**Background**

Technicians who install and repair optical fibre need to know how much light leaves a fibre, and where a broken or sharply bent fibre loses it. They work on ladders, in street cabinets and in dusty plant rooms. The product is a handheld optical power meter with a red fault locator, sold at a middle price.

**Goals**

- Measure 850 to 1625 nm, from -70 to +10 dBm.
- Send visible red light into a fibre from a second port.
- Offer six functions by key: power, wavelength, fault locator, store, unit and reference. A key needs less than 3 N. The meter must not switch on in a tool bag.
- Be readable in sunlight and in the dark.
- Measure for 150 hours at room temperature on cells sold anywhere, changed without tools.
- Let the technician clean the detector and renew a worn plug guide without tools.

**Constraints**

- Size at most 190 x 110 x 45 mm; mass at most 420 g with cells.
- The measuring port takes FC plugs to IEC 61754-13 (thread M8 x 0.75, 2.5 mm ferrule). In this port the polished fibre end must touch nothing. The red port takes the same ferrule.
- Sockets: 5.5 x 2.1 mm barrel plug for a 5 V adapter, and USB micro-B for data.
- The measuring port bears a 50 N push. A thumb pressing the display with 10 N must not reach the glass.
- The ports are kept free of dust when idle. Whatever protects them can't be lost, and its mounting bears a 20 N pull.
- Use from -10 to +50 °C; drops of 1 m onto concrete.
- 20,000 a year. The maker moulds plastics, turns small metal parts and assembles instruments by hand. His presses run one plastic at a time, and moulds with side slides are to be kept few.

---

**What the light asks for**

At -70 dBm the fibre delivers 0.1 nW. An InGaAs photodiode gives about 0.9 A/W at 1550 nm, so I must read 0.09 nA, and less at 850 nm; at +10 dBm it is 9 mA. Silicon is blind at 1625 nm, so the diode is InGaAs. The small end of that range calls for an earthed port, a screened cable and a metal shield over the amplifier.

The mechanical cases are a 50 N push on the plug, a 10 N thumb on the display, a 20 N pull on whatever covers the ports, and the drop.

**Cells behind the board**

Measuring should take about 12 mA, so 150 hours needs 1,800 mAh. A 9 V block holds about 550 mAh and an AAA cell about 1,100. Two AA cells need a step-up converter, whose switching noise I don't want beside a 0.09 nA input. Three AA cells in series give 4.5 V and feed a plain 3.3 V regulator.

Placing the cells below the keys would be the thinnest layout. But the board is 120 mm long, the ports and their cover take 23 mm, and the bay takes 57 mm: 200 mm before any end wall, over the 190 mm limit. So the cells lie side by side behind the board. The bay's roof is 1.6 mm thick and leaves 4.7 mm to the board for its parts.

**A hard case in a soft shell**

A cast aluminium case would shield well. With about 35,000 mm² of wall at 2 mm, it adds some 115 g over ABS, which uses up the mass allowance and still needs soft corners. Moulding a soft skin onto the case in one cycle needs a press for two plastics. I choose two ABS halves with a separate TPU shell, 2.8 mm thick round the sides, stretched over them and kept by a lip at the rear.

The shell swells on both sides above and below the grip, and narrows to a waist of 82 mm for the hand. Its face stands 3.2 mm above the window and 0.5 mm above the keys, so a meter dropped flat on its face lands on TPU.

**A port that comes apart by hand**

A fixed port is simpler, but the detector then lies at the bottom of a 2.5 mm hole and a worn bore scraps the port. I split it in three. A brass receptacle stays on the meter and holds the photodiode. A brass adapter, 12.5 mm across, screws onto it with M10 x 0.75 and carries the FC thread and key slot. A stainless sleeve is pressed into the adapter (8.02 h6 in 8 H6) and guides the ferrule. Unscrew the adapter and the diode's window lies bare for a swab; the worn sleeve leaves with the adapter.

The ferrule stops on the sleeve's 0.4 mm floor, which has a 1.2 mm light hole, so the fibre core touches nothing. The diode's window lies 0.2 mm below the floor, 0.6 mm from the ferrule. A 50 N push shears the floor round the bore: 50 / (π x 2.508 x 0.4) = 16 MPa. Bending governs: with all the push at the light hole's edge, 0.65 mm in from the bore, it is 6 x 50 x 0.65 / (π x 2.508 x 0.4²) = 155 MPa. This stainless steel yields near 240.

The red port is a bought 650 nm, 10 mW module with its own 2.5 mm sleeve.

**A plate for everything that plugs in**

The case parts along the ports' axis. Ports fixed in the case wall would have to be wired inside a half-closed case. Instead, a separate ABS plate carries both ports and has openings for the two sockets. Forks on it grip the board's edge, so board and ports are soldered on the bench and go in as one unit. The plate's tapered edges wedge in grooves as the halves are screwed shut.

The plate spans 26.7 mm and is 3 mm thick. Suppose only the 19 mm strip between the USB well and the laser's hole carries the push, less the port's own 8.2 mm hole: 50 x 26.7 / 4 = 334 N·mm over 10.9 x 3² / 6 = 16.4 mm³ gives 20 MPa. ABS yields near 40.

**Keys for a tool bag**

Tact switches travel about 0.3 mm and need caps and a seal. One silicone mat gives six keys, the seal and the springs. Each key carries a carbon pill 1.3 mm above the board.

That travel also helps the power key against flat objects. A raised guard surrounds it, and the key stands 0.9 mm above the guard. A flat object stops on the guard with 0.4 mm still to go, while a fingertip bulges in. A tact switch would already have closed.

**Display**

A transflective segment LCD reads in sunlight at almost no current. For the dark, three LEDs shine into the edge of a 1.6 mm acrylic light guide, whose 60 grooves turn the light toward the glass. Two elastomer strips connect glass and board; they are 4.1 mm high and squeezed into 3.5 mm. Three screws close beside each strip keep the board from bowing away.

The window is 1 mm polycarbonate over a 47.5 x 51 mm relief. As a simply supported plate it sinks about 1.2 mm under 10 N at its centre; the glass is 1.8 mm away.

**Cover and battery door**

Loose caps get lost. A hinged ABS cover swings 96° up and back on two 4.4 mm pivots until it meets a rib on the rear case. Two springy tongues click it shut. The pivots drop into open slots in the rear half, and tongues on the front half close these, so the case needs no slides there. The cover's own mould has two, for pivots and catches.

The battery door hooks in with two toes and closes with a moulded U spring, so it needs no tool.

**Making it**

At 20,000 a year, moulds pay for the case, cover, door, plate, key panel, light guide and shell. They ask for about 2 mm walls, draft and cored bosses. The keypad is compression moulded over its pills. Window and backlight films are cut from sheet. The port parts are turned, with thread reliefs; brass is nickel plated. Battery contacts are stamped from 0.5 mm steel, and the shield is folded from 0.2 mm steel. LCD, strips, carbon pills, diode, laser module, earth tag, cells, nuts and screws are bought.

**Order of assembly**

1. Press the sleeve into the adapter. Fit receptacle, earth tag and laser to the plate, pot the diode with its cable soldered on, and screw on the adapter.
2. Push the plate onto the board, solder the wires, then the shield, and peg on the light guide.
3. Lay keypad, LCD and strips in the front case, add board and plate, and drive eight screws.
4. Fit contacts and springs in the rear case and plug in the battery lead.
5. Set the cover on its pivots and close the case with four screws.
6. Stick on window and key panel, fit cells and door, stretch the shell on and calibrate.

**Check against the brief**

- Size: met, about 170 x 97 x 38.5 mm of the 190 x 110 x 45 mm allowed.
- Mass: rated at 380 g, with 420 g allowed; I estimate about 350 g. Met on estimate, to be weighed.
- Wavelength and power range: to be tested, above all the lowest decade.
- Red light: to be tested. A 10 mW source can harm an eye and needs its laser class and warning label settled. The module must become one of at most 1 mW, laser class 2, which will show breaks over a shorter length of fibre. The model below still lacks this module, the two-key start and the pad under the cover, and isn't released until it has all three and the other changes named below.
- Six functions by key: met, with a key for each. Key force: I estimate 2.4 N; to be tested.
- No switching on in a bag: met only against flat objects; missed for a narrow tool, which can still press the key. The program must start the meter only while the reference key, in the opposite corner, is held down too; that takes two fingers, and is to be tried in a full bag.
- Reading in sun and dark: to be tested.
- 150 hours: about 2,000 mAh is usable before the regulator drops out, so 2,000 / 12 = 167 h. To be tested.
- Cells, cleaning and guide without tools: met, by the door's spring and the adapter's hand-turned thread.
- FC plug, free fibre end and red port's ferrule: met, with an M8 x 0.75 thread, 2.508 mm bores and the 1.2 mm light hole.
- Sockets: the plate has openings for both, but the sockets must still be added to the model; the fit of real plugs is to be tested.
- 50 N push: met; the plate sees 20 of 40 MPa, the sleeve's floor 155 of 240.
- 10 N on the display: met, 1.2 of 1.8 mm.
- Cover captive: met, as the case halves shut its pivots in. Ports free of dust: missed, since the cover has no seal and there are 1 mm slots beside its catches, which let fine dust through. A soft silicone pad under the cover's roof must close the mouths of both ferrule sleeves, reaching into the adapter, whose key slot is open at the side, with a tapered tip, as the swinging cover moves it back as far as up; its thickness, whether it clears the adapter's rim, and whether the catches hold against it, are to be tested.
- 20 N on its mounting: not shown. A straight pull, all of it on one pivot's tip, gives 20 x 3.2 / 8.0 mm³ = 8 MPa, but the 1.5 mm cheeks are unproven, and at the open cover's front edge the same pull puts about 100 N on the hinge. That is 40 MPa if one pivot takes it all, where ABS yields. The pivots must grow or the stop move farther from them, and then be tested.
- -10 to +50 °C and 1 m drops: to be tested. A fall on the top lands on the cover's ABS roof, almost 2 mm beyond the TPU shoulders; these must first rise past it.
- Maker's limits: met for presses and slides, which only the cover's mould has; stamped, folded, wound and sheet-cut parts, the circuit board, the nickel plating and the silicone keypad must come from outside.
- Middle price: not costed; parts, moulds and labour must be priced before release.

Some weak spots stay open. The cover doesn't keep out rain; the buyer must say whether the meter is to work in it. A push on the open cover's front edge acts about 31 mm from the pivots against a stop only 6 mm from them, so the hinge sees about five times that push. The contact strips lose some squeeze with age; how much must be worked out from their maker's data. The battery door has 0.3 mm of play, which a lower barb must halve; the barb needs the rest to swing free.

design.py (build123d, millimetres) builds the pieces and their assembly, and ends with product, the parts list, where each made piece names the folder of its shop programs. Part 1 of 2:

FILE: design.py
"""Handheld optical power meter with a red fault locator.

Mouldings are drawn as the meter lies on its back: x across, y up from the foot, z toward the face.
"""
from functools import cache
from math import radians, tan

from build123d import *


# Shell
HEIGHT, DEPTH = 170, 38
CROWN_R, FOOT_R = 360, 240
FLANK = [(35.3, -1), (46, 48.5), (41.2, 59), (41.2, 120), (48.7, 130.5), (44.8, 171)]  # half width and height of each corner
FRONT, REAR, SHELL_SPLIT = 18.7, -19, -17.5
FLARE_X, FLARE_RISE, SHOULDER_BEVEL, CORNER_R = 36, 1.2, 3.8, 3  # the flares rise from the face
SHELL_DRAFT, SKIN = 0.75, 2.8
REAR_LIP = 2.5
NUB_Y, NUB_W, NUB_BITE = 160.5, 4, 0.4  # soft nubs behind the shoulders, which grip the open cover's cheeks
NOTCH_Y, NOTCH_X, NOTCH_LEAN = 146.5, 29.4, 10.8
OPENING_FOOT, OPENING_HEAD, OPENING_R, BEVEL = (30.4, 16.3), (31.6, 138), 3, 2.4
TONGUE_X0, TONGUE_X1, TONGUE_H = 18, 14.7, 3.2

# Case
WALL, DRAFT, PLAY = 2, 1, 0.2
FACE, SPLIT, BACK = 15, -1.5, -16.4
INNER = {1: 12.7, -1: BACK + WALL}  # floors of the front and rear half
RIM, RIB, LIP_H = 2.4, 1.2, 1.2
DECK, BROW_Z, SEAM_Y, SEAM_R = 152.2, 17, 150.5, 310
CASE_SCREWS = [(s * x, y) for x, y in ((25, 13.5), (36.3, 135.5)) for s in (-1, 1)]
BOSS_D, PILOT_D, SHANK_D, WELL_D = 6, 2.35, 3.2, 6  # for 2.9 tapping screws

# Face
SHEET_T, SHEET_Z, SHEET_GAP, PANEL_TOP = 1, 14.5, 0.7, 71.6
LCD_Y, CLEAR_W, VIEW_W, VIEW_H, RELIEF = 103.6, 47.5, 37, 50, 0.4
KEY_Y, KEY_PITCH = 53.4, (19, 13.3)
KEYS = [(i * KEY_PITCH[0], KEY_Y + j * KEY_PITCH[1] / 2) for j in (1, -1) for i in (-1, 0, 1)]
KEY_SIZES = [(13.6, 8.2, 1.3)] + 5 * [(14.6, 9, 1.8)]  # width, height, corner; the power key first
KEY_TOP, KEY_GAP, KEY_TRAVEL = 18.2, 0.35, 1.3
GUARD, GUARD_TOP = (18, 13, 3.3), 17.3
MAT, MAT_T, MAT_SQUEEZE = (61, 30, 2), 1.2, 0.25
SKIRT, SKIRT_T, PILL_D, PILL_T = 1.9, 0.52, 4, 0.6  # in silicone of 40 Shore A a key buckles at 2.4 N and makes contact at 1.6 N
VENT = (1.5, 0.5)
MAT_PINS, MAT_PIN_D = [(s * KEY_PITCH[0] / 2, KEY_Y) for s in (-1, 1)], 1.5  # the mat's holes grip the pins

# Display and board
LCD_W, LCD_H, LCD_REAR_W, GLASS_T = 48, 56, 41.4, 1.4
STRIP, STRIP_X, SEAL_W, END_STOP_H = (2.5, LCD_H, 4.1), 22.4, 12, 2.5  # contact strip before it is squeezed, room for the glass's end seal
GUIDE_T, LED_XS, LED_NOTCH = 1.6, (-13, 0, 13), (6, 2.6)
FILM, FILM_T, PRISMS, PRISM_H = (LCD_REAR_W, LCD_H - 2 * LED_NOTCH[1], 1), 0.1, 60, 0.05  # reflector and diffuser; V grooves in the light guide
PEGS, PEG_D, PEG_L, PEG_HOLE = [(-18.3, -26.6), (13.5, 26.6)], 1.5, 1.4, 1.6  # from the middle of the light guide
BOARD_W, BOARD_Y0, BOARD_Y1, BOARD_Z, BOARD_T, BOARD_R = 66, 27, 147.2, 7.8, 1.6, 2
BOARD_SCREWS = [(s * 27.6, y) for y in (33, LCD_Y - 24.5, LCD_Y, LCD_Y + 24.5) for s in (-1, 1)]  # three close beside each strip
POST_D, POST_PILOT_D, BOARD_HOLE_D = 4.6, 1.75, 2.4  # for 2.2 tapping screws
SHIELD, SHIELD_T, SHIELD_R, SHIELD_NOTCH, SHIELD_AT, CABLE_NOTCH = (28, 22, 3), 0.2, 0.3, 1, (-10, 123), (2.4, 1.8)
BATTERY_PLUG, PLUG_PITCH, PLUG_H = (19, 115), 2, 7  # JST PH
DIODE_PADS, EARTH_PAD, LASER_PADS = (SHIELD_AT[0], 129), (-14.5, 138.5), [(14, 139), (14, 135.5)]  # the laser's plus first

# Dust cover
COVER_FRONT, COVER_BACK, COVER_GAP, CHEEK_X, CHEEK_T = 18.2, -15, 0.25, 30.3, 1.5
EAVE_Y = 166.3  # underside of the roof beside the cheeks
PIVOT_Y, KNUCKLE_R, PIVOT_D, PIVOT_L, COVER_SWING = 155, 2.5, 4.4, 3.2, 96
HEEL_R = 0.6  # the roof runs on behind the pivots: on a bench the open cover lies flat on it, as a foot
STOP_RIB, STOP_RIB_Y = (58, 1.6, 0.5), 151.1  # on the case's back, for the open cover
PIVOT_Z = COVER_BACK + KNUCKLE_R
CATCH_Z, CATCH_W, CATCH_ROOT, CATCH_SLOT = 8, 7, 166, 1
PIP_AT, PIP_R, RIDGE_AT, RIDGE_R = (30.3, 155.2), 1, (31.65, 156.9), 1.2

# Ports
PLATE_W, PLATE_T, PLATE_Y, HATCH_W, HATCH_RIM = 60, 3, 147.5, 57, 2
PLATE_RIM, GROOVE_H, WEDGE, SOCKET_WALL, FORK = 2, 2.8, 0.6, 1.1, (2.2, 2.8)
METER_X, LASER_X, POWER_X, USB_X = -8, 8, 21.5, -21
JACK = (9, 11, 0.3)  # nose of the jack for a 5.5 x 2.1 barrel plug, IEC 60130-10; it fills its opening
USB_WELL, USB_HOLE, USB_AXIS = (11.5, 9, 1.5), (8.4, 3.4, 0.5), 1.3  # for a USB micro-B plug; axis above the board
THREAD_D, THREAD_P, NECK_L = 8, 0.75, 1.2  # FC thread M8 x 0.75, IEC 61754-13
FERRULE_BORE, TUBE_D, TUBE_L, FC_BORE, FC_KEY, FC_DEPTH, LEAD_IN = 2.508, 4.3, 5.7, 6.1, (2.2, 4), 7.4, 0.3  # FC plug and 2.5 mm ferrule, IEC 61754-13
SHANK_L, FLANGE_D, FLANGE_T, FLANGE_AF, EDGE = 7, 13.5, 1.2, 11.5, 0.4
MOUNT_D, MOUNT_TOP, NOSE_D, NOSE_TOP, SEAT_D = 10, 5.6, 7.95, 8.2, 8  # M10 x 0.75 for the adapter, and the nose that centres it
SLEEVE_D, SLEEVE_T, STOP_T, STOP_HOLE = SEAT_D + 0.02, 1.8, 0.4, 1.2  # the ferrule sleeve's foot and floor; pressing it in closes the bore a little
ADAPTER_D, ADAPTER_Z, GRIP_L, TAPPED_L, DRILLED_L, RELIEF_D = 12.5, 2, 9, 3.9, 5.1, MOUNT_D + 0.3  # its inner thread runs out in a relief
SEAT_L, ADAPTER_L = NOSE_TOP + SLEEVE_T - ADAPTER_Z, NOSE_TOP + STOP_T + FC_DEPTH - ADAPTER_Z
CAN_D, CAN_L, CAN_RIM, CAN_TAB, LEAD_D, LEAD_L, LEAD_CIRCLE = 4.7, 3, (5.4, 0.3), 1, 0.45, 5, 2.54
POCKET_D, POCKET_Z, TAB_SLOT, CABLE_BORE = 5.9, NOSE_TOP - CAN_L - PLAY, 2, 4.2  # for the largest rim and tab of JEDEC TO-46
LASER_D, LASER_L, LASER_FLANGE, LASER_TOP, NUT_AF, NUT_T = 6.5, 20, 11, 15, 10, 2
EARTH_D, EARTH_T, EARTH_TAIL, EARTH_EYE = 12, 0.4, (4, 7), 1.5  # solder tag under the receptacle's nut
PORT_Y = PLATE_Y + PLATE_T

# Battery bay, for three IEC LR6 cells of up to 14.5 x 50.5
CELL_D, CELL_L, CELL_PITCH = 14.3, 50.3, 15.8
BAY_Y0, BAY_L, BAY_Z, BAY_WALL, BAY_DRAFT = 30, 57, -0.1, 1.6, 0.5
BAY_W, BAY_Y1 = 3 * CELL_PITCH - RIB, BAY_Y0 + BAY_L
CONTACT_T, CONTACT_H, BARB, BITE, DIMPLE_D, DIMPLE_H = 0.5, 12.5, 0.5, 0.25, 2.4, 1
TAG, TAG_HOLE, SLOT_T, LUG = (3.5, 4.8), 1.5, 0.6, (3.8, 2)
CONTACT_HOLE_Y = {1: TAG[0] / 2 - TAG[1], 2: CELL_D / 2}  # for the wire or only for the pilot
SPRING_D, SPRING_WIRE, SPRING_L = 5.5, 0.5, BAY_L - CELL_L - 2 * CONTACT_T - DIMPLE_H
DOOR_W, DOOR_Y0, DOOR_Y1, DOOR_T = 49.5, BAY_Y0 - 7, BAY_Y1 + 3.6, 1.6
TOE_XS, TOE_W, TOE_L = (-14, 14), 6, 2
CLIP_W, CLIP_DEEP, CLIP_BOW, CLIP_SPAN, CLIP_BARB, CLIP_SWING = 20, 13, 3.6, 5.3, 1, 8.5
CLIP_CATCH, CLIP_FLAT, CLIP_RELIEF = WALL + 0.3, 0.5, 0.6  # the barb holds on its flat; its tip dips as the clip bends, and is relieved to pass the case's edge
CELL_Z = BAY_Z - CELL_D / 2


def level(z, way=1):
    """A sketch plane at height z that looks to the face (1) or to the back (-1)."""
    return Plane((0, 0, z), x_dir=(way, 0, 0), z_dir=(0, 0, way))


def prism(sketch, z0, z1, draft=DRAFT):
    """A symmetric sketch raised from z0 to z1, narrowing by the draft."""
    return level(z0, 1 if z1 > z0 else -1) * extrude(sketch, abs(z1 - z0), dir=(0, 0, 1), taper=draft, mode=Mode.PRIVATE)


def rounded(size, grow=0, at=((0, 0),)):
    """Rectangles of a width, height and corner radius, grown all round."""
    with BuildSketch() as sketch, Locations(*at):
        RectangleRounded(size[0] + 2 * grow, size[1] + 2 * grow, size[2] + grow)
    return sketch.sketch


def discs(d, at):
    with BuildSketch() as sketch, Locations(*at):
        Circle(d / 2)
    return sketch.sketch


def mirrored(half):
    return [*half, *[(-x, y) for x, y in reversed(half)]]


def crowns(inset=0):
    """What lies between the arcs of the foot and the top."""
    with BuildSketch() as sketch:
        Rectangle(HEIGHT, 3 * HEIGHT)
        for y, r in ((HEIGHT - CROWN_R, CROWN_R), (FOOT_R, FOOT_R)):
            add(discs(2 * (r - inset), [(0, y)]), mode=Mode.INTERSECT)
    return sketch.sketch


def outline(inset):
    """The meter's flared outline."""
    with BuildSketch() as sketch:
        Polygon(*mirrored(FLANK), align=None)
        offset(amount=-inset, kind=Kind.INTERSECTION)
        add(crowns(inset), mode=Mode.INTERSECT)
    return sketch.sketch


def notch(floor, r, inset=0):
    """The room between the shoulders."""
    with BuildSketch() as sketch:
        Polygon(*mirrored([(NOTCH_X - inset + (y - NOTCH_Y) * tan(radians(NOTCH_LEAN)), y) for y in (floor, HEIGHT + 5)]), align=None)
        fillet(sketch.vertices().group_by(Axis.Y)[0], r)
    return sketch.sketch


def opening(inset=0):
    """The face opening with the tongue at its foot."""
    with BuildSketch() as sketch:
        foot = OPENING_FOOT[1]
        Polygon(*mirrored([(TONGUE_X1, foot + TONGUE_H), (TONGUE_X0, foot), OPENING_FOOT, OPENING_HEAD]), align=None)
        offset(amount=-inset, kind=Kind.INTERSECTION)
        fillet([v for v in sketch.vertices() if abs(v.X) > TONGUE_X0 + BEVEL], OPENING_R - inset)
    return sketch.sketch


def shell_notch():
    """The notch, flaring at the top so that the shoulders' tips are round."""
    with BuildSketch() as sketch:
        Rectangle(HEIGHT, 3 * HEIGHT)
        add(crowns(0.3), mode=Mode.SUBTRACT)
        add(notch(NOTCH_Y, 5))
        fillet([v for v in sketch.vertices() if abs(v.X) < FLARE_X and HEIGHT - 3 < v.Y < HEIGHT], 2.2)
        add(rounded((2 * FLARE_X, HEIGHT / 2, 1), at=[(0, HEIGHT)]), mode=Mode.INTERSECT)
    return prism(sketch.sketch, REAR - 1, FRONT + 2, -0.5)


def shell_room():
    with BuildSketch() as sketch:
        add(outline(SKIN))
        fillet(sketch.vertices(), WALL)
    return prism(sketch.sketch, BACK, FACE, SHELL_DRAFT)


def creases(part):
    """The sharp edges of a part."""
    normals = lambda edge: [face.normal_at(edge @ 0.5) for face in part.faces() if edge in face.edges()]
    return [edge for edge in part.edges() if Vector.get_angle(*normals(edge)) > 10]


def make_shell():
    with BuildPart() as shell:
        with BuildSketch(level(SHELL_SPLIT)) as plan:
            add(outline(0))
            fillet([v for v in plan.vertices() if v.Y < 5], CORNER_R)
        extrude(amount=DEPTH + FLARE_RISE, taper=SHELL_DRAFT)
        add(prism(plan.sketch_local, SHELL_SPLIT, REAR, 45))
        with BuildSketch(Plane.XZ) as dish:
            Polygon(*mirrored([(FLARE_X, FRONT), (FLARE_X + 15, FRONT + FLARE_RISE), (FLARE_X + 15, DEPTH)]), align=None)
            fillet(dish.vertices().group_by(Axis.Y)[0], 60)
        extrude(amount=HEIGHT + 1, both=True, mode=Mode.SUBTRACT)
        flank = lambda k: [e for e in shell.edges() if e.center().Z > FACE and abs(e.center().X) > FLARE_X + 4 and abs(e.center().Y - (FLANK[k][1] + FLANK[k + 1][1]) / 2) < 5]
        chamfer(flank(4), SHOULDER_BEVEL)
        fillet(flank(2), CORNER_R)
        fillet([e for e in creases(shell.part) if e.center().Z > SHELL_SPLIT + 1], 1)
        add(shell_notch(), mode=Mode.SUBTRACT)
        add(shell_room(), mode=Mode.SUBTRACT)
        with BuildSketch(level(BACK, -1)) as rear_opening:
            add(outline(SKIN + REAR_LIP))
            split(bisect_by=Plane.XZ.offset(NUB_W / 2 + 1 - NUB_Y))
            fillet(rear_opening.vertices(), WALL)
        extrude(amount=DEPTH, mode=Mode.SUBTRACT)
        with BuildSketch(Plane.XZ.offset(-NUB_Y)), Locations(*[(s * (CHEEK_X - NUB_BITE + 3), (REAR + BACK) / 2) for s in (-1, 1)]):
            SlotOverall(6, BACK - REAR)
        extrude(amount=NUB_W / 2, both=True)
        add(prism(opening(), FACE, FRONT, 0), mode=Mode.SUBTRACT)
        for z, inset in ((SHEET_Z + SHEET_T, 0), (FRONT + PLAY, -BEVEL)):
            with BuildSketch(level(z)):
                add(opening(inset))
        loft(ruled=True, mode=Mode.SUBTRACT)
    return shell.part


@cache
def case_outline(inset=0):
    with BuildSketch() as sketch:
        add(outline(SKIN + PLAY + inset))
        add(notch(DECK - inset, 0.5 + inset, -PLAY - inset), mode=Mode.SUBTRACT)
        corners = [v for v in sketch.vertices() if v.Y > DECK + WALL or abs(v.X) > NOTCH_X + 2 * WALL or v.Y < NOTCH_Y]
        fillet(corners, 3 - inset)
    return sketch.sketch


def case_body(way):
    return prism(case_outline(), SPLIT, FACE if way > 0 else BACK)


def plate_rim(width):
    """The port plate's rim: its long edges taper, and wedge in grooves of the same section as the case is screwed shut."""
    front, back = SPLIT - INNER[1], SPLIT - INNER[-1]
    with BuildPart() as rim:
        with BuildSketch(Plane.YZ):
            Polygon((front, WEDGE), (front + GROOVE_H, 0), (back - GROOVE_H, 0), (back, WEDGE), (back, PLATE_RIM), (front, PLATE_RIM), align=None)
        extrude(amount=width / 2, both=True)
    return rim.part


def case_half(way):
    """The tray that both halves start from, with the hatch and the groove for the port plate."""
    floor = INNER[way]
    with BuildPart() as half:
        add(case_body(way))
        fillet(half.edges().group_by(Axis.Z)[-1 if way > 0 else 0], 1)
        add(prism(case_outline(RIM), SPLIT, floor), mode=Mode.SUBTRACT)
        fillet(half.edges().filter_by_position(Axis.Z, floor - 0.01, floor + 0.01), 0.5)
        with BuildSketch(level(floor, -way)), Locations((0, PLATE_Y + PLATE_RIM / 2)):
            Rectangle(PLATE_W + PLAY + 2 * RIB, PLATE_RIM + 2)
        extrude(amount=GROOVE_H)
        add(Pos(0, PLATE_Y, SPLIT) * Rot(-90, 0, 0) * plate_rim(PLATE_W + PLAY), mode=Mode.SUBTRACT)
        add(prism(rounded((HATCH_W, 3 * WALL, 0.5), at=[(0, DECK - WALL / 2)]), SPLIT, floor - way * HATCH_RIM), mode=Mode.SUBTRACT)
    return half.part


def pivot_slots(grow=0):
    """Slots in the rear half's horns: the cover's pivots lie at their ends."""
    with BuildPart() as slots:
        with BuildSketch(Plane.YZ.offset(CHEEK_X)):
            r = (PIVOT_D + PLAY) / 2 + grow
            Polygon((PIVOT_Y - r, PIVOT_Z), (PIVOT_Y + r, PIVOT_Z), (PIVOT_Y + r + PLAY, SPLIT), (PIVOT_Y - r - PLAY, SPLIT), align=None)
            with Locations((PIVOT_Y, PIVOT_Z)):
                Circle(r)
        extrude(amount=2 * WALL)
        mirror(about=Plane.YZ)
    return slots.part


def make_front_case():
    floor = INNER[1]
    with BuildPart() as case:
        add(case_half(1))
        with BuildSketch(level(SPLIT, -1)):  # lip into the rear half
            add(case_outline(RIM - RIB))
            add(case_outline(RIM), mode=Mode.SUBTRACT)
            split(bisect_by=Plane.XZ.offset(-NOTCH_Y))
        extrude(amount=LIP_H)
        keeper = prism(case_outline(PLAY) - case_outline(RIM), SPLIT, PIVOT_Z + (PIVOT_D + PLAY) / 2, 0.5)
        add(keeper & pivot_slots(-0.1))  # tongues that shut the pivots in
        add(prism(discs(2 * RIDGE_R, [(s * RIDGE_AT[0], RIDGE_AT[1]) for s in (-1, 1)]), SPLIT, FACE - WALL, 0.5))  # detent ridges
        with BuildSketch(level(FACE - RIB)):  # brow under the cover
            add(notch(NOTCH_Y + PLAY, 5))
            add(discs(2 * SEAM_R, [(0, SEAM_Y + SEAM_R)]), mode=Mode.SUBTRACT)
            add(case_outline(0.3), mode=Mode.INTERSECT)
        extrude(amount=BROW_Z - FACE + RIB)
        with Locations((0, PLATE_Y + PLATE_RIM, floor)):  # coring behind the brow
            Box(HATCH_W - WALL, PLATE_RIM - WEDGE, 2 * RIB, align=(Align.CENTER, Align.MAX, Align.CENTER), mode=Mode.SUBTRACT)
        add(prism(opening(SHEET_GAP - PLAY), SHEET_Z, FACE, 0), mode=Mode.SUBTRACT)
        add(prism(rounded((CLEAR_W, VIEW_H + 1, 0.5), at=[(0, LCD_Y)]), SHEET_Z - RELIEF, FACE, 0), mode=Mode.SUBTRACT)  # air gap behind the window
        add(prism(rounded((VIEW_W, VIEW_H, 0.5), at=[(0, LCD_Y)]), floor, FACE, 0), mode=Mode.SUBTRACT)
        add(prism(rounded(GUARD, at=KEYS[:1]), SHEET_Z, GUARD_TOP))
        fillet(case.edges().group_by(Axis.Z)[-1], 0.8)
        for key, size in zip(KEYS, KEY_SIZES):
            add(prism(rounded(size, KEY_GAP, [key]), floor, FRONT, -DRAFT), mode=Mode.SUBTRACT)
        mat = (MAT[0] - 4, MAT[1] - 3.4, 1)
        add(prism(rounded(mat, RIB + PLAY, [(0, KEY_Y)]) - rounded(mat, 0, [(0, KEY_Y)]), floor, BOARD_Z + MAT_T - MAT_SQUEEZE, 0.5))  # frame on the keypad's rim
        with BuildSketch(level(floor, -1)):  # walls beside the glass, ribbed to the posts and the sides against the strips' push
            with Locations((0, LCD_Y)), GridLocations(LCD_W + 3 * PLAY + RIB, 0, 2, 1):
                Rectangle(RIB + PLAY, LCD_H - WALL)
            with Locations(*[(x, y) for x, y in BOARD_SCREWS if abs(y - LCD_Y) < LCD_H / 2]):
                Rectangle(LCD_W, RIB + PLAY)
            add(rounded((LCD_W + 2 * PLAY, 2 * LCD_H, 1), at=[(0, LCD_Y)]), mode=Mode.SUBTRACT)
            add(case_outline(RIM - RIB), mode=Mode.INTERSECT)
        extrude(amount=floor - BOARD_Z - 3 * PLAY, taper=0.5)
        with BuildSketch(level(floor, -1)), Locations((0, LCD_Y)), GridLocations((LCD_W + SEAL_W) / 2 - RIB, LCD_H + 2 * PLAY + RIB, 2, 2):  # low stops at its ends
            Rectangle((LCD_W - SEAL_W) / 2 - RIB, RIB)
        extrude(amount=END_STOP_H)
        add(prism(discs(MAT_PIN_D + PLAY, MAT_PINS), floor, BOARD_Z + PLAY))
        for places, d, pilot, z in ((CASE_SCREWS, BOSS_D, PILOT_D, SPLIT), (BOARD_SCREWS, POST_D, POST_PILOT_D, BOARD_Z)):
            add(prism(discs(d, places), floor, z, 0.5))
            add(prism(discs(pilot, places), z, floor + 0.7, 0.5), mode=Mode.SUBTRACT)
    return case.part


def bay_room():
    """What the rear half's outside is hollowed by: door recess, bay and screw wells."""
    with BuildPart() as room:
        add(prism(rounded((DOOR_W, DOOR_Y1 - DOOR_Y0, 2), PLAY, [(0, (DOOR_Y0 + DOOR_Y1) / 2)]), BACK + DOOR_T, BACK, 0))
        with BuildSketch(level(BAY_Z, -1)), Locations((0, BAY_Y0 + BAY_L / 2)):
            Rectangle(BAY_W, BAY_L)
        extrude(amount=BAY_Z - BACK, taper=-BAY_DRAFT)
        add(prism(discs(WELL_D, CASE_SCREWS), SPLIT - WALL, BACK, -BAY_DRAFT))
    return room.part

def make_rear_case():
    floor, middle = INNER[-1], [(0, BAY_Y0 + BAY_L / 2)]
    with BuildPart() as case:
        add(case_half(-1))
        with BuildSketch(level(SPLIT, -1)):  # rebate for the front half's lip
            add(case_outline(RIM - RIB - PLAY))
            split(bisect_by=Plane.XZ.offset(-NOTCH_Y - PLAY))
        extrude(amount=LIP_H + PLAY, mode=Mode.SUBTRACT)
        add(pivot_slots(), mode=Mode.SUBTRACT)
        add(prism(rounded(STOP_RIB, at=[(0, STOP_RIB_Y)]), BACK + WALL / 2, REAR + PLAY))
        add(prism(rounded((DOOR_W, DOOR_Y1 - DOOR_Y0, 2), BAY_WALL, [(0, (DOOR_Y0 + DOOR_Y1) / 2)]), floor, floor + RIB, 0))  # ledge
        add(prism(rounded((BAY_W, BAY_L, 0.1), BAY_WALL, middle), BAY_Z + BAY_WALL, floor, -BAY_DRAFT))
        add(prism(discs(WELL_D + 2 * (RIB + PLAY), CASE_SCREWS), SPLIT, floor, -BAY_DRAFT))
        add(bay_room(), mode=Mode.SUBTRACT)
        with Locations(*[(x, y, SPLIT) for x, y in CASE_SCREWS]):
            Hole(SHANK_D / 2, WALL)
        with BuildSketch(level(BAY_Z, -1)), Locations(*middle), GridLocations(CELL_PITCH, 0, 2, 1):  # ribs between the cells
            Rectangle(RIB, BAY_L / 2)
        extrude(amount=CELL_D / 2, taper=BAY_DRAFT)
        for end, y in ((1, BAY_Y0), (-1, BAY_Y1)):  # lugs and slots for the contacts
            with BuildSketch(level(BAY_Z, -1)), Locations(*[(x, y + end * (LUG[1] - 1) / 2) for x in (0.4 - BAY_W / 2, end * CELL_PITCH / 2, BAY_W / 2 - 0.4)]):
                Rectangle(LUG[0], LUG[1] + 1)
            extrude(amount=CONTACT_H, taper=BAY_DRAFT)
            with BuildSketch(level(BAY_Z, -1)):
                for x, cells in ((end, 1), (-end / 2, 2)):
                    with Locations((x * CELL_PITCH, y + end * SLOT_T / 2)):
                        Rectangle(cells * CELL_PITCH - RIB, SLOT_T)
            extrude(amount=CONTACT_H, taper=-BAY_DRAFT, mode=Mode.SUBTRACT)
            with Locations((-end * CELL_PITCH, y + end * RIB / 2, BAY_Z)):
                Box(TAG[0] + 2 * PLAY, RIB, 2 * BAY_WALL, mode=Mode.SUBTRACT)
        with BuildSketch(level(BACK)):  # windows for the door's toes and clip
            with Locations(*[(x, DOOR_Y0 - PLAY) for x in TOE_XS]):
                Rectangle(TOE_W + 1, 5, align=(Align.CENTER, Align.MIN))
            with Locations((0, DOOR_Y1 + CLIP_SPAN)):
                Rectangle(CLIP_W + 1, CLIP_SPAN + BAY_WALL, align=(Align.CENTER, Align.MAX))
        extrude(amount=WALL + RIB, mode=Mode.SUBTRACT)
    return case.part


def clip_taper():
    return prism(rounded((CLIP_W, 4 * CLIP_SPAN, 1), at=[(0, DOOR_Y1)]), BACK - 2, 0)


def make_door():
    toe, catch, leg = WALL + RIB + PLAY, CLIP_CATCH, CLIP_SPAN - 0.1
    barb, tip = CLIP_SPAN + CLIP_BARB, CLIP_CATCH + CLIP_RELIEF
    with BuildPart() as door:
        with BuildSketch(Plane.YZ) as clip, Locations((DOOR_Y1, BACK)):  # a U spring with a barb and a finger tab
            Polygon((-RIB, 0), (0, 0), (0.3, CLIP_DEEP - RIB), (CLIP_BOW - 1.9, CLIP_DEEP - RIB), (leg - RIB, catch), (leg - RIB, -1), (leg, -1), (leg, catch),
                    (leg + CLIP_FLAT, catch), (barb, tip), (barb, tip + 0.5), (leg - 0.8, catch + 4), (CLIP_BOW - 0.9, CLIP_DEEP), (-0.9, CLIP_DEEP), align=None)
            fillet(clip.vertices().group_by(Axis.Y)[-2], 0.6)
            fillet(clip.vertices().group_by(Axis.Y)[-1], 1.7)
        extrude(amount=CLIP_W / 2, both=True)
        add(clip_taper(), mode=Mode.INTERSECT)
        add(prism(rounded((DOOR_W, DOOR_Y1 - DOOR_Y0, 2), at=[(0, (DOOR_Y0 + DOOR_Y1) / 2)]), BACK, BACK + DOOR_T, 0))
        with BuildSketch(*[Plane.YZ.offset(x) for x in TOE_XS]), Locations((DOOR_Y0, BACK)):
            Polygon((0, 0), (DOOR_T, 0), (DOOR_T, toe + RIB), (-TOE_L, toe + RIB), (-TOE_L, toe), (0, toe), align=None)
        extrude(amount=TOE_W / 2, both=True)
    return door.part


def cover_room():
    with BuildPart() as room:
        with BuildSketch(Plane.XZ.offset(-DECK + 5)), Locations((0, (COVER_FRONT + COVER_BACK) / 2)):
            RectangleRounded(2 * (CHEEK_X - CHEEK_T) + 0.4, COVER_FRONT - COVER_BACK - 2 * WALL + 0.2, 1)
        extrude(amount=-HEIGHT + DECK - 5, taper=DRAFT)
        add(prism(crowns(WALL), REAR, FRONT, 0), mode=Mode.INTERSECT)
    return room.part


def cover_outline():
    return prism(notch(NOTCH_Y, 1, COVER_GAP), REAR - 1, FRONT + 2, -0.5)


def make_cover():
    lean = (HEIGHT - PIVOT_Y) * tan(radians(DRAFT))
    with BuildPart() as cover:
        with BuildSketch(Plane.YZ):
            with BuildLine():
                low, behind = PIVOT_Y - KNUCKLE_R, COVER_FRONT - WALL
                Polyline((PIVOT_Y, COVER_BACK), (HEIGHT + 1, COVER_BACK + lean), (HEIGHT + 1, COVER_FRONT - lean), (NOTCH_Y, COVER_FRONT + 0.1), (NOTCH_Y, behind), (low, behind), (low, PIVOT_Z))
                TangentArc((low, PIVOT_Z), (PIVOT_Y, COVER_BACK), tangent=(0, -1))
            make_face()
        extrude(amount=HEIGHT / 4, both=True)
        add(prism(crowns() & discs(2 * SEAM_R, [(0, SEAM_Y + SEAM_R)]), REAR, FRONT, 0), mode=Mode.INTERSECT)
        heel, nose = ShapeList(e for e in cover.edges() if e.center().Y > HEIGHT - 1).sort_by(Axis.Z)
        fillet(nose, WALL)
        fillet(heel, HEEL_R)
        add(cover_outline(), mode=Mode.INTERSECT)
        add(cover_room(), mode=Mode.SUBTRACT)
        with BuildPart(mode=Mode.SUBTRACT):  # cheeks set in from the roof, each slotted for a catch
            with Locations((CHEEK_X, EAVE_Y, behind)):
                Box(DEPTH, DEPTH, DEPTH, align=(Align.MIN, Align.MAX, Align.MAX))
            with Locations(*[(CHEEK_X, CATCH_ROOT, CATCH_Z + s * (CATCH_W + CATCH_SLOT) / 2) for s in (-1, 1)]):
                Box(2 * WALL, DEPTH, CATCH_SLOT, align=(Align.CENTER, Align.MAX, Align.CENTER))
            mirror(about=Plane.YZ)
        with BuildPart():  # cored pivots and pips
            with BuildSketch(Plane.YZ.offset(CHEEK_X)), Locations((PIVOT_Y, PIVOT_Z)):
                Circle(PIVOT_D / 2)
                Circle(PIVOT_D / 2 - RIB, mode=Mode.SUBTRACT)
            extrude(amount=PIVOT_L)
            with Locations((*PIP_AT, CATCH_Z)):
                Cylinder(PIP_R, CATCH_W - 2)
            mirror(about=Plane.YZ)
    return cover.part


def window_outline():
    with BuildSketch() as sketch:
        add(opening(SHEET_GAP))
        split(bisect_by=Plane.XZ.offset(-PANEL_TOP), keep=Keep.BOTTOM)
    return sketch.sketch


def make_window():
    with BuildPart() as window:
        add(prism(window_outline(), 0, SHEET_T, 0))
    return window.part


def make_key_panel():
    with BuildPart() as panel:
        with BuildSketch():
            add(opening(SHEET_GAP))
            split(bisect_by=Plane.XZ.offset(0.1 - PANEL_TOP))
            add(rounded(GUARD, PLAY, KEYS[:1]), mode=Mode.SUBTRACT)
            add(rounded(KEY_SIZES[1], KEY_GAP + 0.1, KEYS[1:]), mode=Mode.SUBTRACT)
        extrude(amount=SHEET_T)
        fillet(panel.faces().sort_by(Axis.Z)[-1].outer_wire().edges().filter_by(lambda e: e.center().Y < PANEL_TOP - 1), 0.4)
    return panel.part


def make_keypad():
    """Its underside, on the board, is z = 0."""
    foot = MAT_T - SKIRT_T * 2**0.5  # the skirts rise at 45 degrees
    roof = foot + SKIRT + PLAY * 2
    with BuildPart() as pad:
        add(prism(rounded(MAT, at=[(0, KEY_Y)]), 0, MAT_T, 0))
        for key, size in zip(KEYS, KEY_SIZES):
            add(prism(rounded(size, 0, [key]), MAT_T + SKIRT, KEY_TOP - BOARD_Z, 0.5))
            add(prism(rounded(size, SKIRT, [key]), MAT_T, MAT_T + SKIRT, 45))
            add(prism(rounded(size, SKIRT, [key]), 0, foot, 0), mode=Mode.SUBTRACT)
            add(prism(rounded(size, SKIRT, [key]), foot, roof, 45), mode=Mode.SUBTRACT)
        fillet(pad.edges().group_by(Axis.Z)[-1], 0.8)
        add(prism(discs(PILL_D + 1.5, KEYS), KEY_TRAVEL + PLAY, roof, 0))
        add(prism(discs(PILL_D, KEYS), KEY_TRAVEL, KEY_TRAVEL + PILL_T, 0), mode=Mode.SUBTRACT)
        add(prism(discs(MAT_PIN_D - PLAY, MAT_PINS), 0, MAT_T, 0), mode=Mode.SUBTRACT)
        with Locations((0, KEY_Y, 0)), GridLocations(0, KEY_PITCH[1], 1, 2):  # air channels from key to key, and out at both ends of the mat
            Box(MAT[0], VENT[0], 2 * VENT[1], mode=Mode.SUBTRACT)
    return pad.part


def make_pill():
    with BuildPart() as pill:
        add(prism(discs(PILL_D, [(0, 0)]), 0, PILL_T, 0))
    return pill.part


def make_lcd():
    """The front of the glass is z = 0; the front plate's ledges carry the contacts."""
    with BuildPart() as lcd:
        Box(LCD_W, LCD_H, GLASS_T, align=(Align.CENTER, Align.CENTER, Align.MAX))
        Box(LCD_REAR_W, LCD_H, 2 * GLASS_T, align=(Align.CENTER, Align.CENTER, Align.MAX))
    return lcd.part


def make_contact_strip():
    with BuildPart() as strip:
        Box(*STRIP, align=(Align.CENTER, Align.CENTER, Align.MIN))
    return strip.part


def make_light_guide():
    """V grooves in its back turn the light to the glass. Each takes the same share of what is left, so they close up away from the LEDs."""
    left = 1 - PRISM_H / GUIDE_T
    with BuildPart() as guide:
        with BuildSketch():
            RectangleRounded(LCD_REAR_W, LCD_H, 1)
            with Locations(*[(x, -LCD_H / 2) for x in LED_XS]):
                RectangleRounded(LED_NOTCH[0], 2 * LED_NOTCH[1], 0.5, mode=Mode.SUBTRACT)
        extrude(amount=GUIDE_T)
        with BuildSketch(Plane.YZ), Locations(*[(VIEW_H * ((1 - left**k) / (1 - left**PRISMS) - 0.5), 0) for k in range(PRISMS)]):
            RegularPolygon(PRISM_H, 4)
        extrude(amount=LCD_REAR_W / 2, both=True, mode=Mode.SUBTRACT)
        with Locations(*PEGS):
            Cylinder(PEG_D / 2, PEG_L, align=(Align.CENTER, Align.CENTER, Align.MAX))
    return guide.part


def make_film():
    with BuildPart() as film:
        add(prism(rounded(FILM), 0, FILM_T, 0))
    return film.part


def make_board():
    """Key side down, parts side up, so x is mirrored."""
    with BuildPart() as board:
        with BuildSketch():
            add(rounded((BOARD_W, BOARD_Y1 - BOARD_Y0, BOARD_R), at=[(0, (BOARD_Y0 + BOARD_Y1) / 2)]))
            add(discs(BOARD_HOLE_D, BOARD_SCREWS), mode=Mode.SUBTRACT)
            add(discs(PEG_HOLE, [(-x, LCD_Y + y) for x, y in PEGS]), mode=Mode.SUBTRACT)
        extrude(amount=BOARD_T)
    return board.part


def make_shield():
    """Two crossed channels; the rim is z = 0."""
    with BuildPart() as shield:
        for plane, span, width in ((Plane.XZ, SHIELD[0], SHIELD[1]), (Plane.YZ, SHIELD[1], SHIELD[0])):
            with BuildSketch(plane):
                RectangleRounded(span, 2 * SHIELD[2], SHIELD_R + SHIELD_T)
                RectangleRounded(span - 2 * SHIELD_T, 2 * (SHIELD[2] - SHIELD_T), SHIELD_R, mode=Mode.SUBTRACT)
                split(bisect_by=Plane.XZ, keep=Keep.BOTTOM)
            extrude(amount=width / 2 - SHIELD_NOTCH, both=True)
        with Locations((0, SHIELD[1] / 2, 0)):
            Box(CABLE_NOTCH[0], WALL, 2 * CABLE_NOTCH[1], mode=Mode.SUBTRACT)
    return shield.part


def make_port_plate():
    """The ports' axes lie on y = 0, the face is toward -y."""
    middle, span, board = [(0, SPLIT - (INNER[1] + INNER[-1]) / 2)], INNER[1] - INNER[-1] - 2 * PLAY, SPLIT - BOARD_Z + BOARD_T
    power, usb = [(POWER_X, board + JACK[1] / 2)], [(USB_X, board + USB_AXIS)]
    with BuildPart() as plate:
        add(plate_rim(PLATE_W))
        add(prism(rounded((PLATE_W, span, 1), at=middle), 0, PLATE_RIM, 0), mode=Mode.INTERSECT)
        add(prism(rounded((HATCH_W - 4 * PLAY, span - 2 * HATCH_RIM, 1), at=middle), PLATE_RIM, PLATE_T, 0))
        add(prism(discs(THREAD_D + PLAY, [(METER_X, 0), (LASER_X, 0)]) + rounded(JACK, PLAY, power) + rounded(USB_HOLE, at=usb), 0, PLATE_T, 0), mode=Mode.SUBTRACT)
        add(prism(rounded(USB_WELL, at=usb), SOCKET_WALL, PLATE_T, 0), mode=Mode.SUBTRACT)
        with BuildSketch(level(PLATE_T)), Locations((METER_X, 0)), GridLocations(0, FLANGE_AF + PLAY + WALL, 1, 2):  # keys for the receptacle's flats
            Rectangle(THREAD_D, WALL)
        extrude(amount=FLANGE_T)
        with BuildSketch(), Locations((0, board - BOARD_T / 2)), GridLocations(PLATE_W - FORK[0], BOARD_T + PLAY + RIB, 2, 2):  # forks over the board's edge
            Rectangle(FORK[0], RIB)
        extrude(amount=-FORK[1])
    return plate.part


def turned(profile):
    with BuildPart() as part:
        with BuildSketch(Plane.XZ):
            Polygon(*[(d / 2, z) for d, z in profile], align=None)
        revolve(axis=Axis.Z)
    return part.part


def make_receptacle():
    """The flange's seat is z = 0. The diode stands on the floor of the pocket, and its window lies bare once the adapter is off."""
    neck, root = FLANGE_T + NECK_L, MOUNT_D - 1
    with BuildPart() as receptacle:
        add(turned([
            (CABLE_BORE, EDGE - SHANK_L), (CABLE_BORE + 2 * EDGE, -SHANK_L), (THREAD_D - 2 * EDGE, -SHANK_L), (THREAD_D, EDGE - SHANK_L), (THREAD_D, 0),
            (FLANGE_D, 0), (FLANGE_D, FLANGE_T), (root, FLANGE_T), (root, neck), (MOUNT_D, neck), (MOUNT_D, MOUNT_TOP - 0.5), (root, MOUNT_TOP), (NOSE_D, MOUNT_TOP),
            (NOSE_D, NOSE_TOP - LEAD_IN), (NOSE_D - 2 * LEAD_IN, NOSE_TOP), (POCKET_D, NOSE_TOP), (POCKET_D, POCKET_Z), (CABLE_BORE, POCKET_Z)]))
        Box(2 * FLANGE_D, FLANGE_AF, 3 * NOSE_TOP, mode=Mode.INTERSECT)
        with Locations((0, 0, POCKET_Z)):
            Box(TAB_SLOT, MOUNT_D, NOSE_TOP, align=(Align.CENTER, Align.MAX, Align.MIN), mode=Mode.SUBTRACT)
    return receptacle.part


def make_sleeve():
    """It guides the ferrule, which stops on its floor. The adapter carries it and clamps its foot on the receptacle's nose."""
    top = STOP_T + TUBE_L
    return turned([
        (STOP_HOLE, 0), (SLEEVE_D, 0), (SLEEVE_D, SLEEVE_T - LEAD_IN), (SLEEVE_D - 2 * LEAD_IN, SLEEVE_T), (TUBE_D, SLEEVE_T), (TUBE_D, top - 0.2), (TUBE_D - 0.4, top),
        (FERRULE_BORE + 2 * LEAD_IN, top), (FERRULE_BORE, top - LEAD_IN), (FERRULE_BORE, STOP_T), (STOP_HOLE, STOP_T)])


def make_adapter():
    root = THREAD_D - 1
    with BuildPart() as adapter:
        add(turned([
            (MOUNT_D, 0), (ADAPTER_D - 2 * EDGE, 0), (ADAPTER_D, EDGE), (ADAPTER_D, GRIP_L - EDGE), (ADAPTER_D - 2 * EDGE, GRIP_L), (root, GRIP_L),
            (root, GRIP_L + NECK_L), (THREAD_D, GRIP_L + NECK_L), (THREAD_D, ADAPTER_L - EDGE), (THREAD_D - 2 * EDGE, ADAPTER_L), (FC_BORE + 2 * LEAD_IN, ADAPTER_L),
            (FC_BORE, ADAPTER_L - LEAD_IN), (FC_BORE, SEAT_L), (SEAT_D, SEAT_L), (SEAT_D, DRILLED_L + LEAD_IN), (SEAT_D + 2 * LEAD_IN, DRILLED_L),
            (RELIEF_D, DRILLED_L), (RELIEF_D, TAPPED_L), (MOUNT_D, TAPPED_L)]))
        with Locations((0, 0, ADAPTER_L)):
            Box(FC_KEY[0], THREAD_D, FC_KEY[1], align=(Align.CENTER, Align.MAX, Align.MAX), mode=Mode.SUBTRACT)
    return adapter.part


def make_photodiode():
    """The rim's underside is z = 0; the leads are anode, case and cathode."""
    with BuildPart() as diode:
        add(turned([(0, 0), (CAN_RIM[0], 0), CAN_RIM, (CAN_D, CAN_RIM[1]), (CAN_D, CAN_L), (0, CAN_L)]))
        Box(CAN_TAB, CAN_RIM[0] / 2 + CAN_TAB, CAN_RIM[1], align=(Align.CENTER, Align.MAX, Align.MIN))
        with PolarLocations(LEAD_CIRCLE / 2, 3, angular_range=270):
            Cylinder(LEAD_D / 2, LEAD_L, align=(Align.CENTER, Align.CENTER, Align.MAX))
    return diode.part


def make_earth_tag():
    """Its tail is bent up square, beside the nut."""
    wide, long = EARTH_TAIL
    with BuildPart() as tag:
        with BuildSketch():
            Circle(EARTH_D / 2)
            Rectangle(EARTH_D / 2 + 1, wide, align=(Align.MIN, Align.CENTER))
            Circle((THREAD_D + PLAY) / 2, mode=Mode.SUBTRACT)
        extrude(amount=EARTH_T)
        with BuildSketch(Plane.YZ.offset(EARTH_D / 2 + 1)):
            Rectangle(wide, long, align=(Align.CENTER, Align.MIN))
            with Locations((0, long - wide / 2)):
                Circle(EARTH_EYE / 2, mode=Mode.SUBTRACT)
        extrude(amount=EARTH_T)
    return tag.part


def make_laser():
    floor = LASER_TOP - TUBE_L
    return turned([
        (0, -LASER_L), (LASER_D, -LASER_L), (LASER_D, -SHANK_L), (THREAD_D, -SHANK_L), (THREAD_D, 0), (LASER_FLANGE, 0), (LASER_FLANGE, FLANGE_T), (LASER_D, FLANGE_T),
        (LASER_D, NOSE_TOP), (TUBE_D, NOSE_TOP), (TUBE_D, LASER_TOP), (FERRULE_BORE, LASER_TOP), (FERRULE_BORE, floor), (0, floor)])


def make_nut():
    with BuildPart() as nut:
        with BuildSketch():
            RegularPolygon(NUT_AF / 2, 6, major_radius=False)
            Circle(THREAD_D / 2, mode=Mode.SUBTRACT)
        extrude(amount=NUT_T)
    return nut.part


def contact_outline(cells):
    """Half of a contact's edge, from its foot, with the barb that bites into the slot."""
    x = (cells * CELL_PITCH - RIB) / 2 + BITE - BARB
    tag = [(TAG[0] / 2, -TAG[1]), (TAG[0] / 2, 0)] if cells == 1 else []
    return [*tag, (x, 0), (x, 1.5), (x + BARB, 3), (x + BARB, 3.5), (x, 3.5), (x, CONTACT_H)]

def make_contact(cells):
    """A plate for one cell, with a solder tag, or a link across two."""
    with BuildPart() as contact:
        with BuildSketch():
            Polygon(*mirrored(contact_outline(cells)), align=None)
            add(discs(TAG_HOLE, [(0, CONTACT_HOLE_Y[cells])]), mode=Mode.SUBTRACT)
        extrude(amount=CONTACT_T)
        for z, mode in ((CONTACT_T, Mode.ADD), (0, Mode.SUBTRACT)):
            with BuildSketch(level(z)), Locations((0, CELL_D / 2)), GridLocations(CELL_PITCH, 0, cells, 1):
                Circle(DIMPLE_D / 2 + DIMPLE_H)
            extrude(amount=DIMPLE_H, taper=45, mode=mode)
    return contact.part


def make_end_contact():
    return make_contact(1)


def make_link_contact():
    return make_contact(2)


def make_spring():
    bore = SPRING_D - 2 * SPRING_WIRE
    return turned([(bore, 0), (SPRING_D, 0), (SPRING_D, SPRING_L), (bore, SPRING_L)])


def make_cell():
    return turned([(0, 0), (CELL_D - 0.8, 0), (CELL_D, 0.5), (CELL_D, 48.6), (CELL_D - 0.8, 49.1), (5.1, 49.1), (5.1, CELL_L), (0, CELL_L)])


def make_screw(d, length):
    head, high = 1.9 * d, 0.83 * d
    with BuildPart() as screw:
        add(turned([(0, -length), (0.2 * d, -length), (d, 0.8 * d - length), (d, 0), (head, 0), (head, 0.58 * high), (0.66 * head, high), (0, high)]))
        with Locations((0, 0, high)), PolarLocations(0, 2, angular_range=180):
            Box(d, d / 5, high, mode=Mode.SUBTRACT)
    return screw.part


def world(x, y, z):
    """A point of the lying meter, once it stands upright."""
    return [x, -z, y]


if __name__ == "__main__":
    up = Rot(90, 0, 0)
    on_back = lambda x, y, z: up * Pos(x, y, z) * Rot(0, 180, 0)
    standing = lambda x, y, z, end=1: Pos(*world(x, y, z)) * Rot(0, 90 - 90 * end, 0)
    ends = ((1, BAY_Y0), (-1, BAY_Y1))
    cells = [(-CELL_PITCH, *ends[0]), (0, *ends[1]), (CELL_PITCH, *ends[0])]  # x, and the end at which the minus pole lies
    pill, strip, film, nut, spring, cell = make_pill(), make_contact_strip(), make_film(), make_nut(), make_spring(), make_cell()
    end_contact, link_contact, case_screw, board_screw = make_end_contact(), make_link_contact(), make_screw(2.9, 9.5), make_screw(2.2, 6.5)
    assembly = Compound(children=[
        up * make_shell(),  # Shell-1
        up * make_front_case(),  # Front case-1
        up * make_rear_case(),  # Rear case-1
        up * make_cover(),  # Dust cover-1
        up * make_door(),  # Battery door-1
        up * Pos(0, 0, SHEET_Z) * make_window(),  # Window-1
        up * Pos(0, 0, SHEET_Z) * make_key_panel(),  # Key panel-1
        up * Pos(0, 0, BOARD_Z) * make_keypad(),  # Keypad-1
        *[up * Pos(*key, BOARD_Z + KEY_TRAVEL) * pill for key in KEYS],  # Carbon pill
        up * Pos(0, LCD_Y, INNER[1]) * make_lcd(),  # LCD glass-1
        *[up * Pos(s * STRIP_X, LCD_Y, BOARD_Z) * strip for s in (-1, 1)],  # Contact strip
        up * Pos(0, LCD_Y, BOARD_Z) * film,  # Reflector-1
        up * Pos(0, LCD_Y, BOARD_Z + FILM_T) * make_light_guide(),  # Light guide-1
        up * Pos(0, LCD_Y, BOARD_Z + FILM_T + GUIDE_T) * film,  # Diffuser-1
        on_back(0, 0, BOARD_Z) * make_board(),  # Board-1
        on_back(*SHIELD_AT, BOARD_Z - BOARD_T) * make_shield(),  # Shield-1
        *[on_back(*at, BOARD_Z - BOARD_T) * board_screw for at in BOARD_SCREWS],  # Board screw
        *[on_back(*at, SPLIT - WALL) * case_screw for at in CASE_SCREWS],  # Case screw
        standing(0, PLATE_Y, SPLIT) * make_port_plate(),  # Port plate-1
        standing(METER_X, PORT_Y, SPLIT) * make_receptacle(),  # Receptacle-1
        standing(METER_X, PORT_Y + POCKET_Z, SPLIT) * make_photodiode(),
        standing(METER_X, PORT_Y + NOSE_TOP, SPLIT) * make_sleeve(),  # Ferrule sleeve-1
        standing(METER_X, PORT_Y + ADAPTER_Z, SPLIT) * make_adapter(),  # FC adapter-1
        standing(LASER_X, PORT_Y, SPLIT) * make_laser(),  # Laser module-1
        standing(METER_X, PLATE_Y, SPLIT, -1) * make_earth_tag(),  # Earth tag-1
        *[standing(x, y, SPLIT, -1) * nut for x, y in ((METER_X, PLATE_Y - EARTH_T), (LASER_X, PLATE_Y))],  # Port nut
        *[standing(-end * CELL_PITCH, y, BAY_Z, end) * end_contact for end, y in ends],  # End contact
        *[standing(end * CELL_PITCH / 2, y, BAY_Z, end) * link_contact for end, y in ends],  # Link contact
        *[standing(x, y + end * CONTACT_T, CELL_Z, end) * spring for x, end, y in cells],  # Cell spring
        *[standing(x, y + end * (CONTACT_T + SPRING_L), CELL_Z, end) * cell for x, end, y in cells],  # Cell
    ])

    def made(folder, material, finish, **more):
        return {"folder": folder, "material": material, "finish": finish, **more}

    def thread(male, z0, z1, d=THREAD_D):
        return {"male": male, "d": d, "pitch": THREAD_P, "from": [0, 0, z0], "to": [0, 0, z1]}

    def copies(name, count):
        return [f"{name}-{k + 1}" for k in range(count)]

    def put(names, way, travel=40):
        return {"put": names, "from": way, "travel": travel}

    def wire(colour, *points, d=1):
        return {"d": d, "finish": f"{colour} plastic", "through": [["case", world(*at), world(*way)] for at, way in points]}

    black = "#232122 plastic"
    front, rear, top, below = [0, -1, 0], [0, 1, 0], [0, 0, 1], [0, 0, -1]
    tag_z, pad_z, key_arm = BAY_Z - CONTACT_HOLE_Y[1], BOARD_Z - BOARD_T, 30
    plus, minus = [(BATTERY_PLUG[0] + s * PLUG_PITCH / 2, BATTERY_PLUG[1], pad_z - PLUG_H) for s in (-1, 1)]
    earth_eye = (METER_X - EARTH_D / 2 - 1 - EARTH_T, PLATE_Y - EARTH_TAIL[1] + EARTH_TAIL[0] / 2, SPLIT)
    key_names = ["power key", "wavelength key", "locator key", "store key", "unit key", "reference key"]
    sprung = list(zip(copies("Cell spring", 3), ("End contact-1", "Link contact-2", "Link contact-1")))
    key_swing = KEY_TRAVEL / key_arm / radians(1)
    product = {
        "name": "Handheld optical power meter",
        "yearly": 20000,
        "stands": False,
        "pieces": {
            "Shell": made("shell", "TPU", "#f8672c plastic"),
            "Front case": made("front_case", "ABS", black),
            "Rear case": made("rear_case", "ABS", black),
            "Dust cover": made("cover", "ABS", black),
            "Battery door": made("door", "ABS", black),
            "Port plate": made("port_plate", "ABS", black),
            "Window": made("window", "PC", "clear"),
            "Key panel": made("key_panel", "ABS", "#b4b2a5 plastic"),
            "Keypad": made("keypad", "silicone", "#c4c1bf plastic"),
            "Light guide": made("light_guide", "acrylic", "clear"),
            "Reflector": made("film", "PET", "white plastic"),
            "Diffuser": made("film", "PET", "clear"),  # matt
            "Board": made("board", "FR4", "green"),
            "Shield": made("shield", "steel DC01", "tin"),
            "Receptacle": made("receptacle", "brass C360", "nickel", threads=[thread(True, -SHANK_L, -NECK_L), thread(True, FLANGE_T + NECK_L, MOUNT_TOP, MOUNT_D)]),
            "Ferrule sleeve": made("sleeve", "stainless steel 303", "stainless steel"),
            "FC adapter": made("adapter", "brass C360", "nickel", threads=[thread(False, 0, TAPPED_L, MOUNT_D), thread(True, GRIP_L + NECK_L, ADAPTER_L)]),
            "End contact": made("end_contact", "steel DC01", "nickel"),
            "Link contact": made("link_contact", "steel DC01", "nickel"),
            "Cell spring": made("spring", "spring steel", "nickel"),
            "Carbon pill": {"bought": "conductive carbon contact pill 4 x 0.6", "material": "silicone", "finish": "black rubber", "grams": 0.01},
            "LCD glass": {"bought": "segment LCD glass, transflective, 4 commons, 48 x 56, 3.3 V", "material": "glass", "finish": "#8fb09e plastic", "grams": 17},
            "Contact strip": {"bought": "elastomer zebra strip with soft sides, 56 x 4.1 x 2.5", "material": "silicone", "finish": "pink rubber", "grams": 0.7},
            "Photodiode": {"bought": "InGaAs photodiode, 1 mm, TO-46 with case lead", "material": "steel", "finish": "gold", "grams": 0.4},
            "Earth tag": {"bought": "solder tag M8, tail bent up 90 deg", "material": "brass", "finish": "tin", "grams": 0.3},
            "Laser module": {"bought": "fibre laser module 650 nm 10 mW with driver, 3.3 V 0.15 W, 2.5 mm sleeve", "material": "brass", "finish": "nickel", "grams": 7, "threads": [thread(True, -SHANK_L, 0)]},
            "Port nut": {"bought": "thin panel nut M8x0.75, hexagon 10, 2 thick, brass", "material": "brass", "finish": "nickel", "grams": 0.69, "threads": [thread(False, 0, NUT_T)]},
            "Cell": {"bought": "CELL AA"},
            "Case screw": {"bought": "TAPPING 2.9x9.5"},
            "Board screw": {"bought": "TAPPING 2.2x6.5"},
        },
        "bodies": {"case": [], "cover": ["Dust cover-1"], "door": ["Battery door-1"], "adapter": ["FC adapter-1", "Ferrule sleeve-1"]},
        "joins": [
            ["Shell-1", "Rear case-1", "snap"],  # stretched over both halves and kept by its lips
            ["Window-1", "Front case-1", "glue"], ["Key panel-1", "Front case-1", "glue"],  # double-sided tape
            ["Reflector-1", "Board-1", "glue"], ["Reflector-1", "Light guide-1", "glue"], ["Diffuser-1", "Light guide-1", "glue"],  # tape along the films' edges
            ["Shield-1", "Board-1", "solder"], ["Ferrule sleeve-1", "FC adapter-1", "press"],
            ["Photodiode-1", "Receptacle-1", "glue"],  # centred while lit, and potted up to its window
            ["Port nut-1", "Receptacle-1", "glue"], ["Port nut-2", "Laser module-1", "glue"],  # thread lock
            *[[name, "Keypad-1", "overmould"] for name in copies("Carbon pill", 6)],
            *[[name, "Rear case-1", "press"] for name in copies("End contact", 2) + copies("Link contact", 2)],  # the barbs plough into the slots' ends
            *[[*pair, "solder"] for pair in sprung],
        ],
        "joints": [
            {"name": "flip", "type": "hinge", "on": "case", "moves": "cover", "at": world(0, PIVOT_Y, PIVOT_Z), "axis": [-1, 0, 0], "range": [0, COVER_SWING], "holds_by": ["Dust cover-1", "Front case-1"]},
            # the door has no pin: it rocks on its toes and is then lifted away
            {"name": "open door", "type": "turn-slide", "on": "case", "moves": "door", "at": world(0, DOOR_Y0, BACK), "axis": [0, 1, 0.3], "about": [-1, 0, 0], "range": {"turn": [0, 30], "slide": [0, 40]},
             "after": {"clip": CLIP_SWING, "open door.turn": 30}, "comes_out": True, "holds_by": ["Battery door-1", "Rear case-1"]},
            {"name": "unscrew", "type": "screw", "on": "case", "moves": "adapter", "at": world(METER_X, PORT_Y, SPLIT), "axis": top, "pitch": THREAD_P, "range": [0, 4320], "after": {"flip": COVER_SWING}, "comes_out": True},
        ],
        "limbs": [
            {"name": "clip", "of": "Battery door-1", "at": world(0, DOOR_Y1 + CLIP_BOW - 1, BACK + CLIP_DEEP - 2), "axis": [-1, 0, 0], "range": [0, CLIP_SWING],
             "box": [[-CLIP_W, DOOR_Y1 + 1, BACK - 2], [CLIP_W, DOOR_Y1 + 2 * CLIP_SPAN, BACK + CLIP_DEEP - 2]]},
            *[{"name": f"{side} catch", "of": "Dust cover-1", "at": world(s * (CHEEK_X - CHEEK_T / 2), CATCH_ROOT, CATCH_Z), "axis": [0, s, 0], "range": [0, 5],
               "box": [[s * CHEEK_X - WALL, DECK, CATCH_Z - (CATCH_W + CATCH_SLOT) / 2], [s * CHEEK_X + WALL, CATCH_ROOT, CATCH_Z + (CATCH_W + CATCH_SLOT) / 2]]} for side, s in (("left", -1), ("right", 1))],
            *[{"name": name, "of": "Keypad-1", "at": world(x, y - key_arm, BOARD_Z + MAT_T), "axis": [-1, 0, 0], "range": [0, key_swing], "with": [f"Carbon pill-{k + 1}"],
               "box": [[x - w / 2 - 0.1, y - h / 2 - 0.1, KEY_TRAVEL], [x + w / 2 + 0.1, y + h / 2 + 0.1, KEY_TOP]]} for k, (name, (x, y), (w, h, _)) in enumerate(zip(key_names, KEYS, KEY_SIZES))],
        ],
        "followers": [{"joint": f"{side} catch", "between": ["Dust cover-1", "Front case-1"], "toward": -1} for side in ("left", "right")],
        "stops": [
            {"joint": "flip", "at": 0, "between": ["Dust cover-1", "Front case-1"]}, {"joint": "flip", "at": COVER_SWING, "between": ["Dust cover-1", "Rear case-1"]},
            *[{"joint": name, "at": key_swing, "between": [f"Carbon pill-{k + 1}", "Board-1"]} for k, name in enumerate(key_names)],
        ],
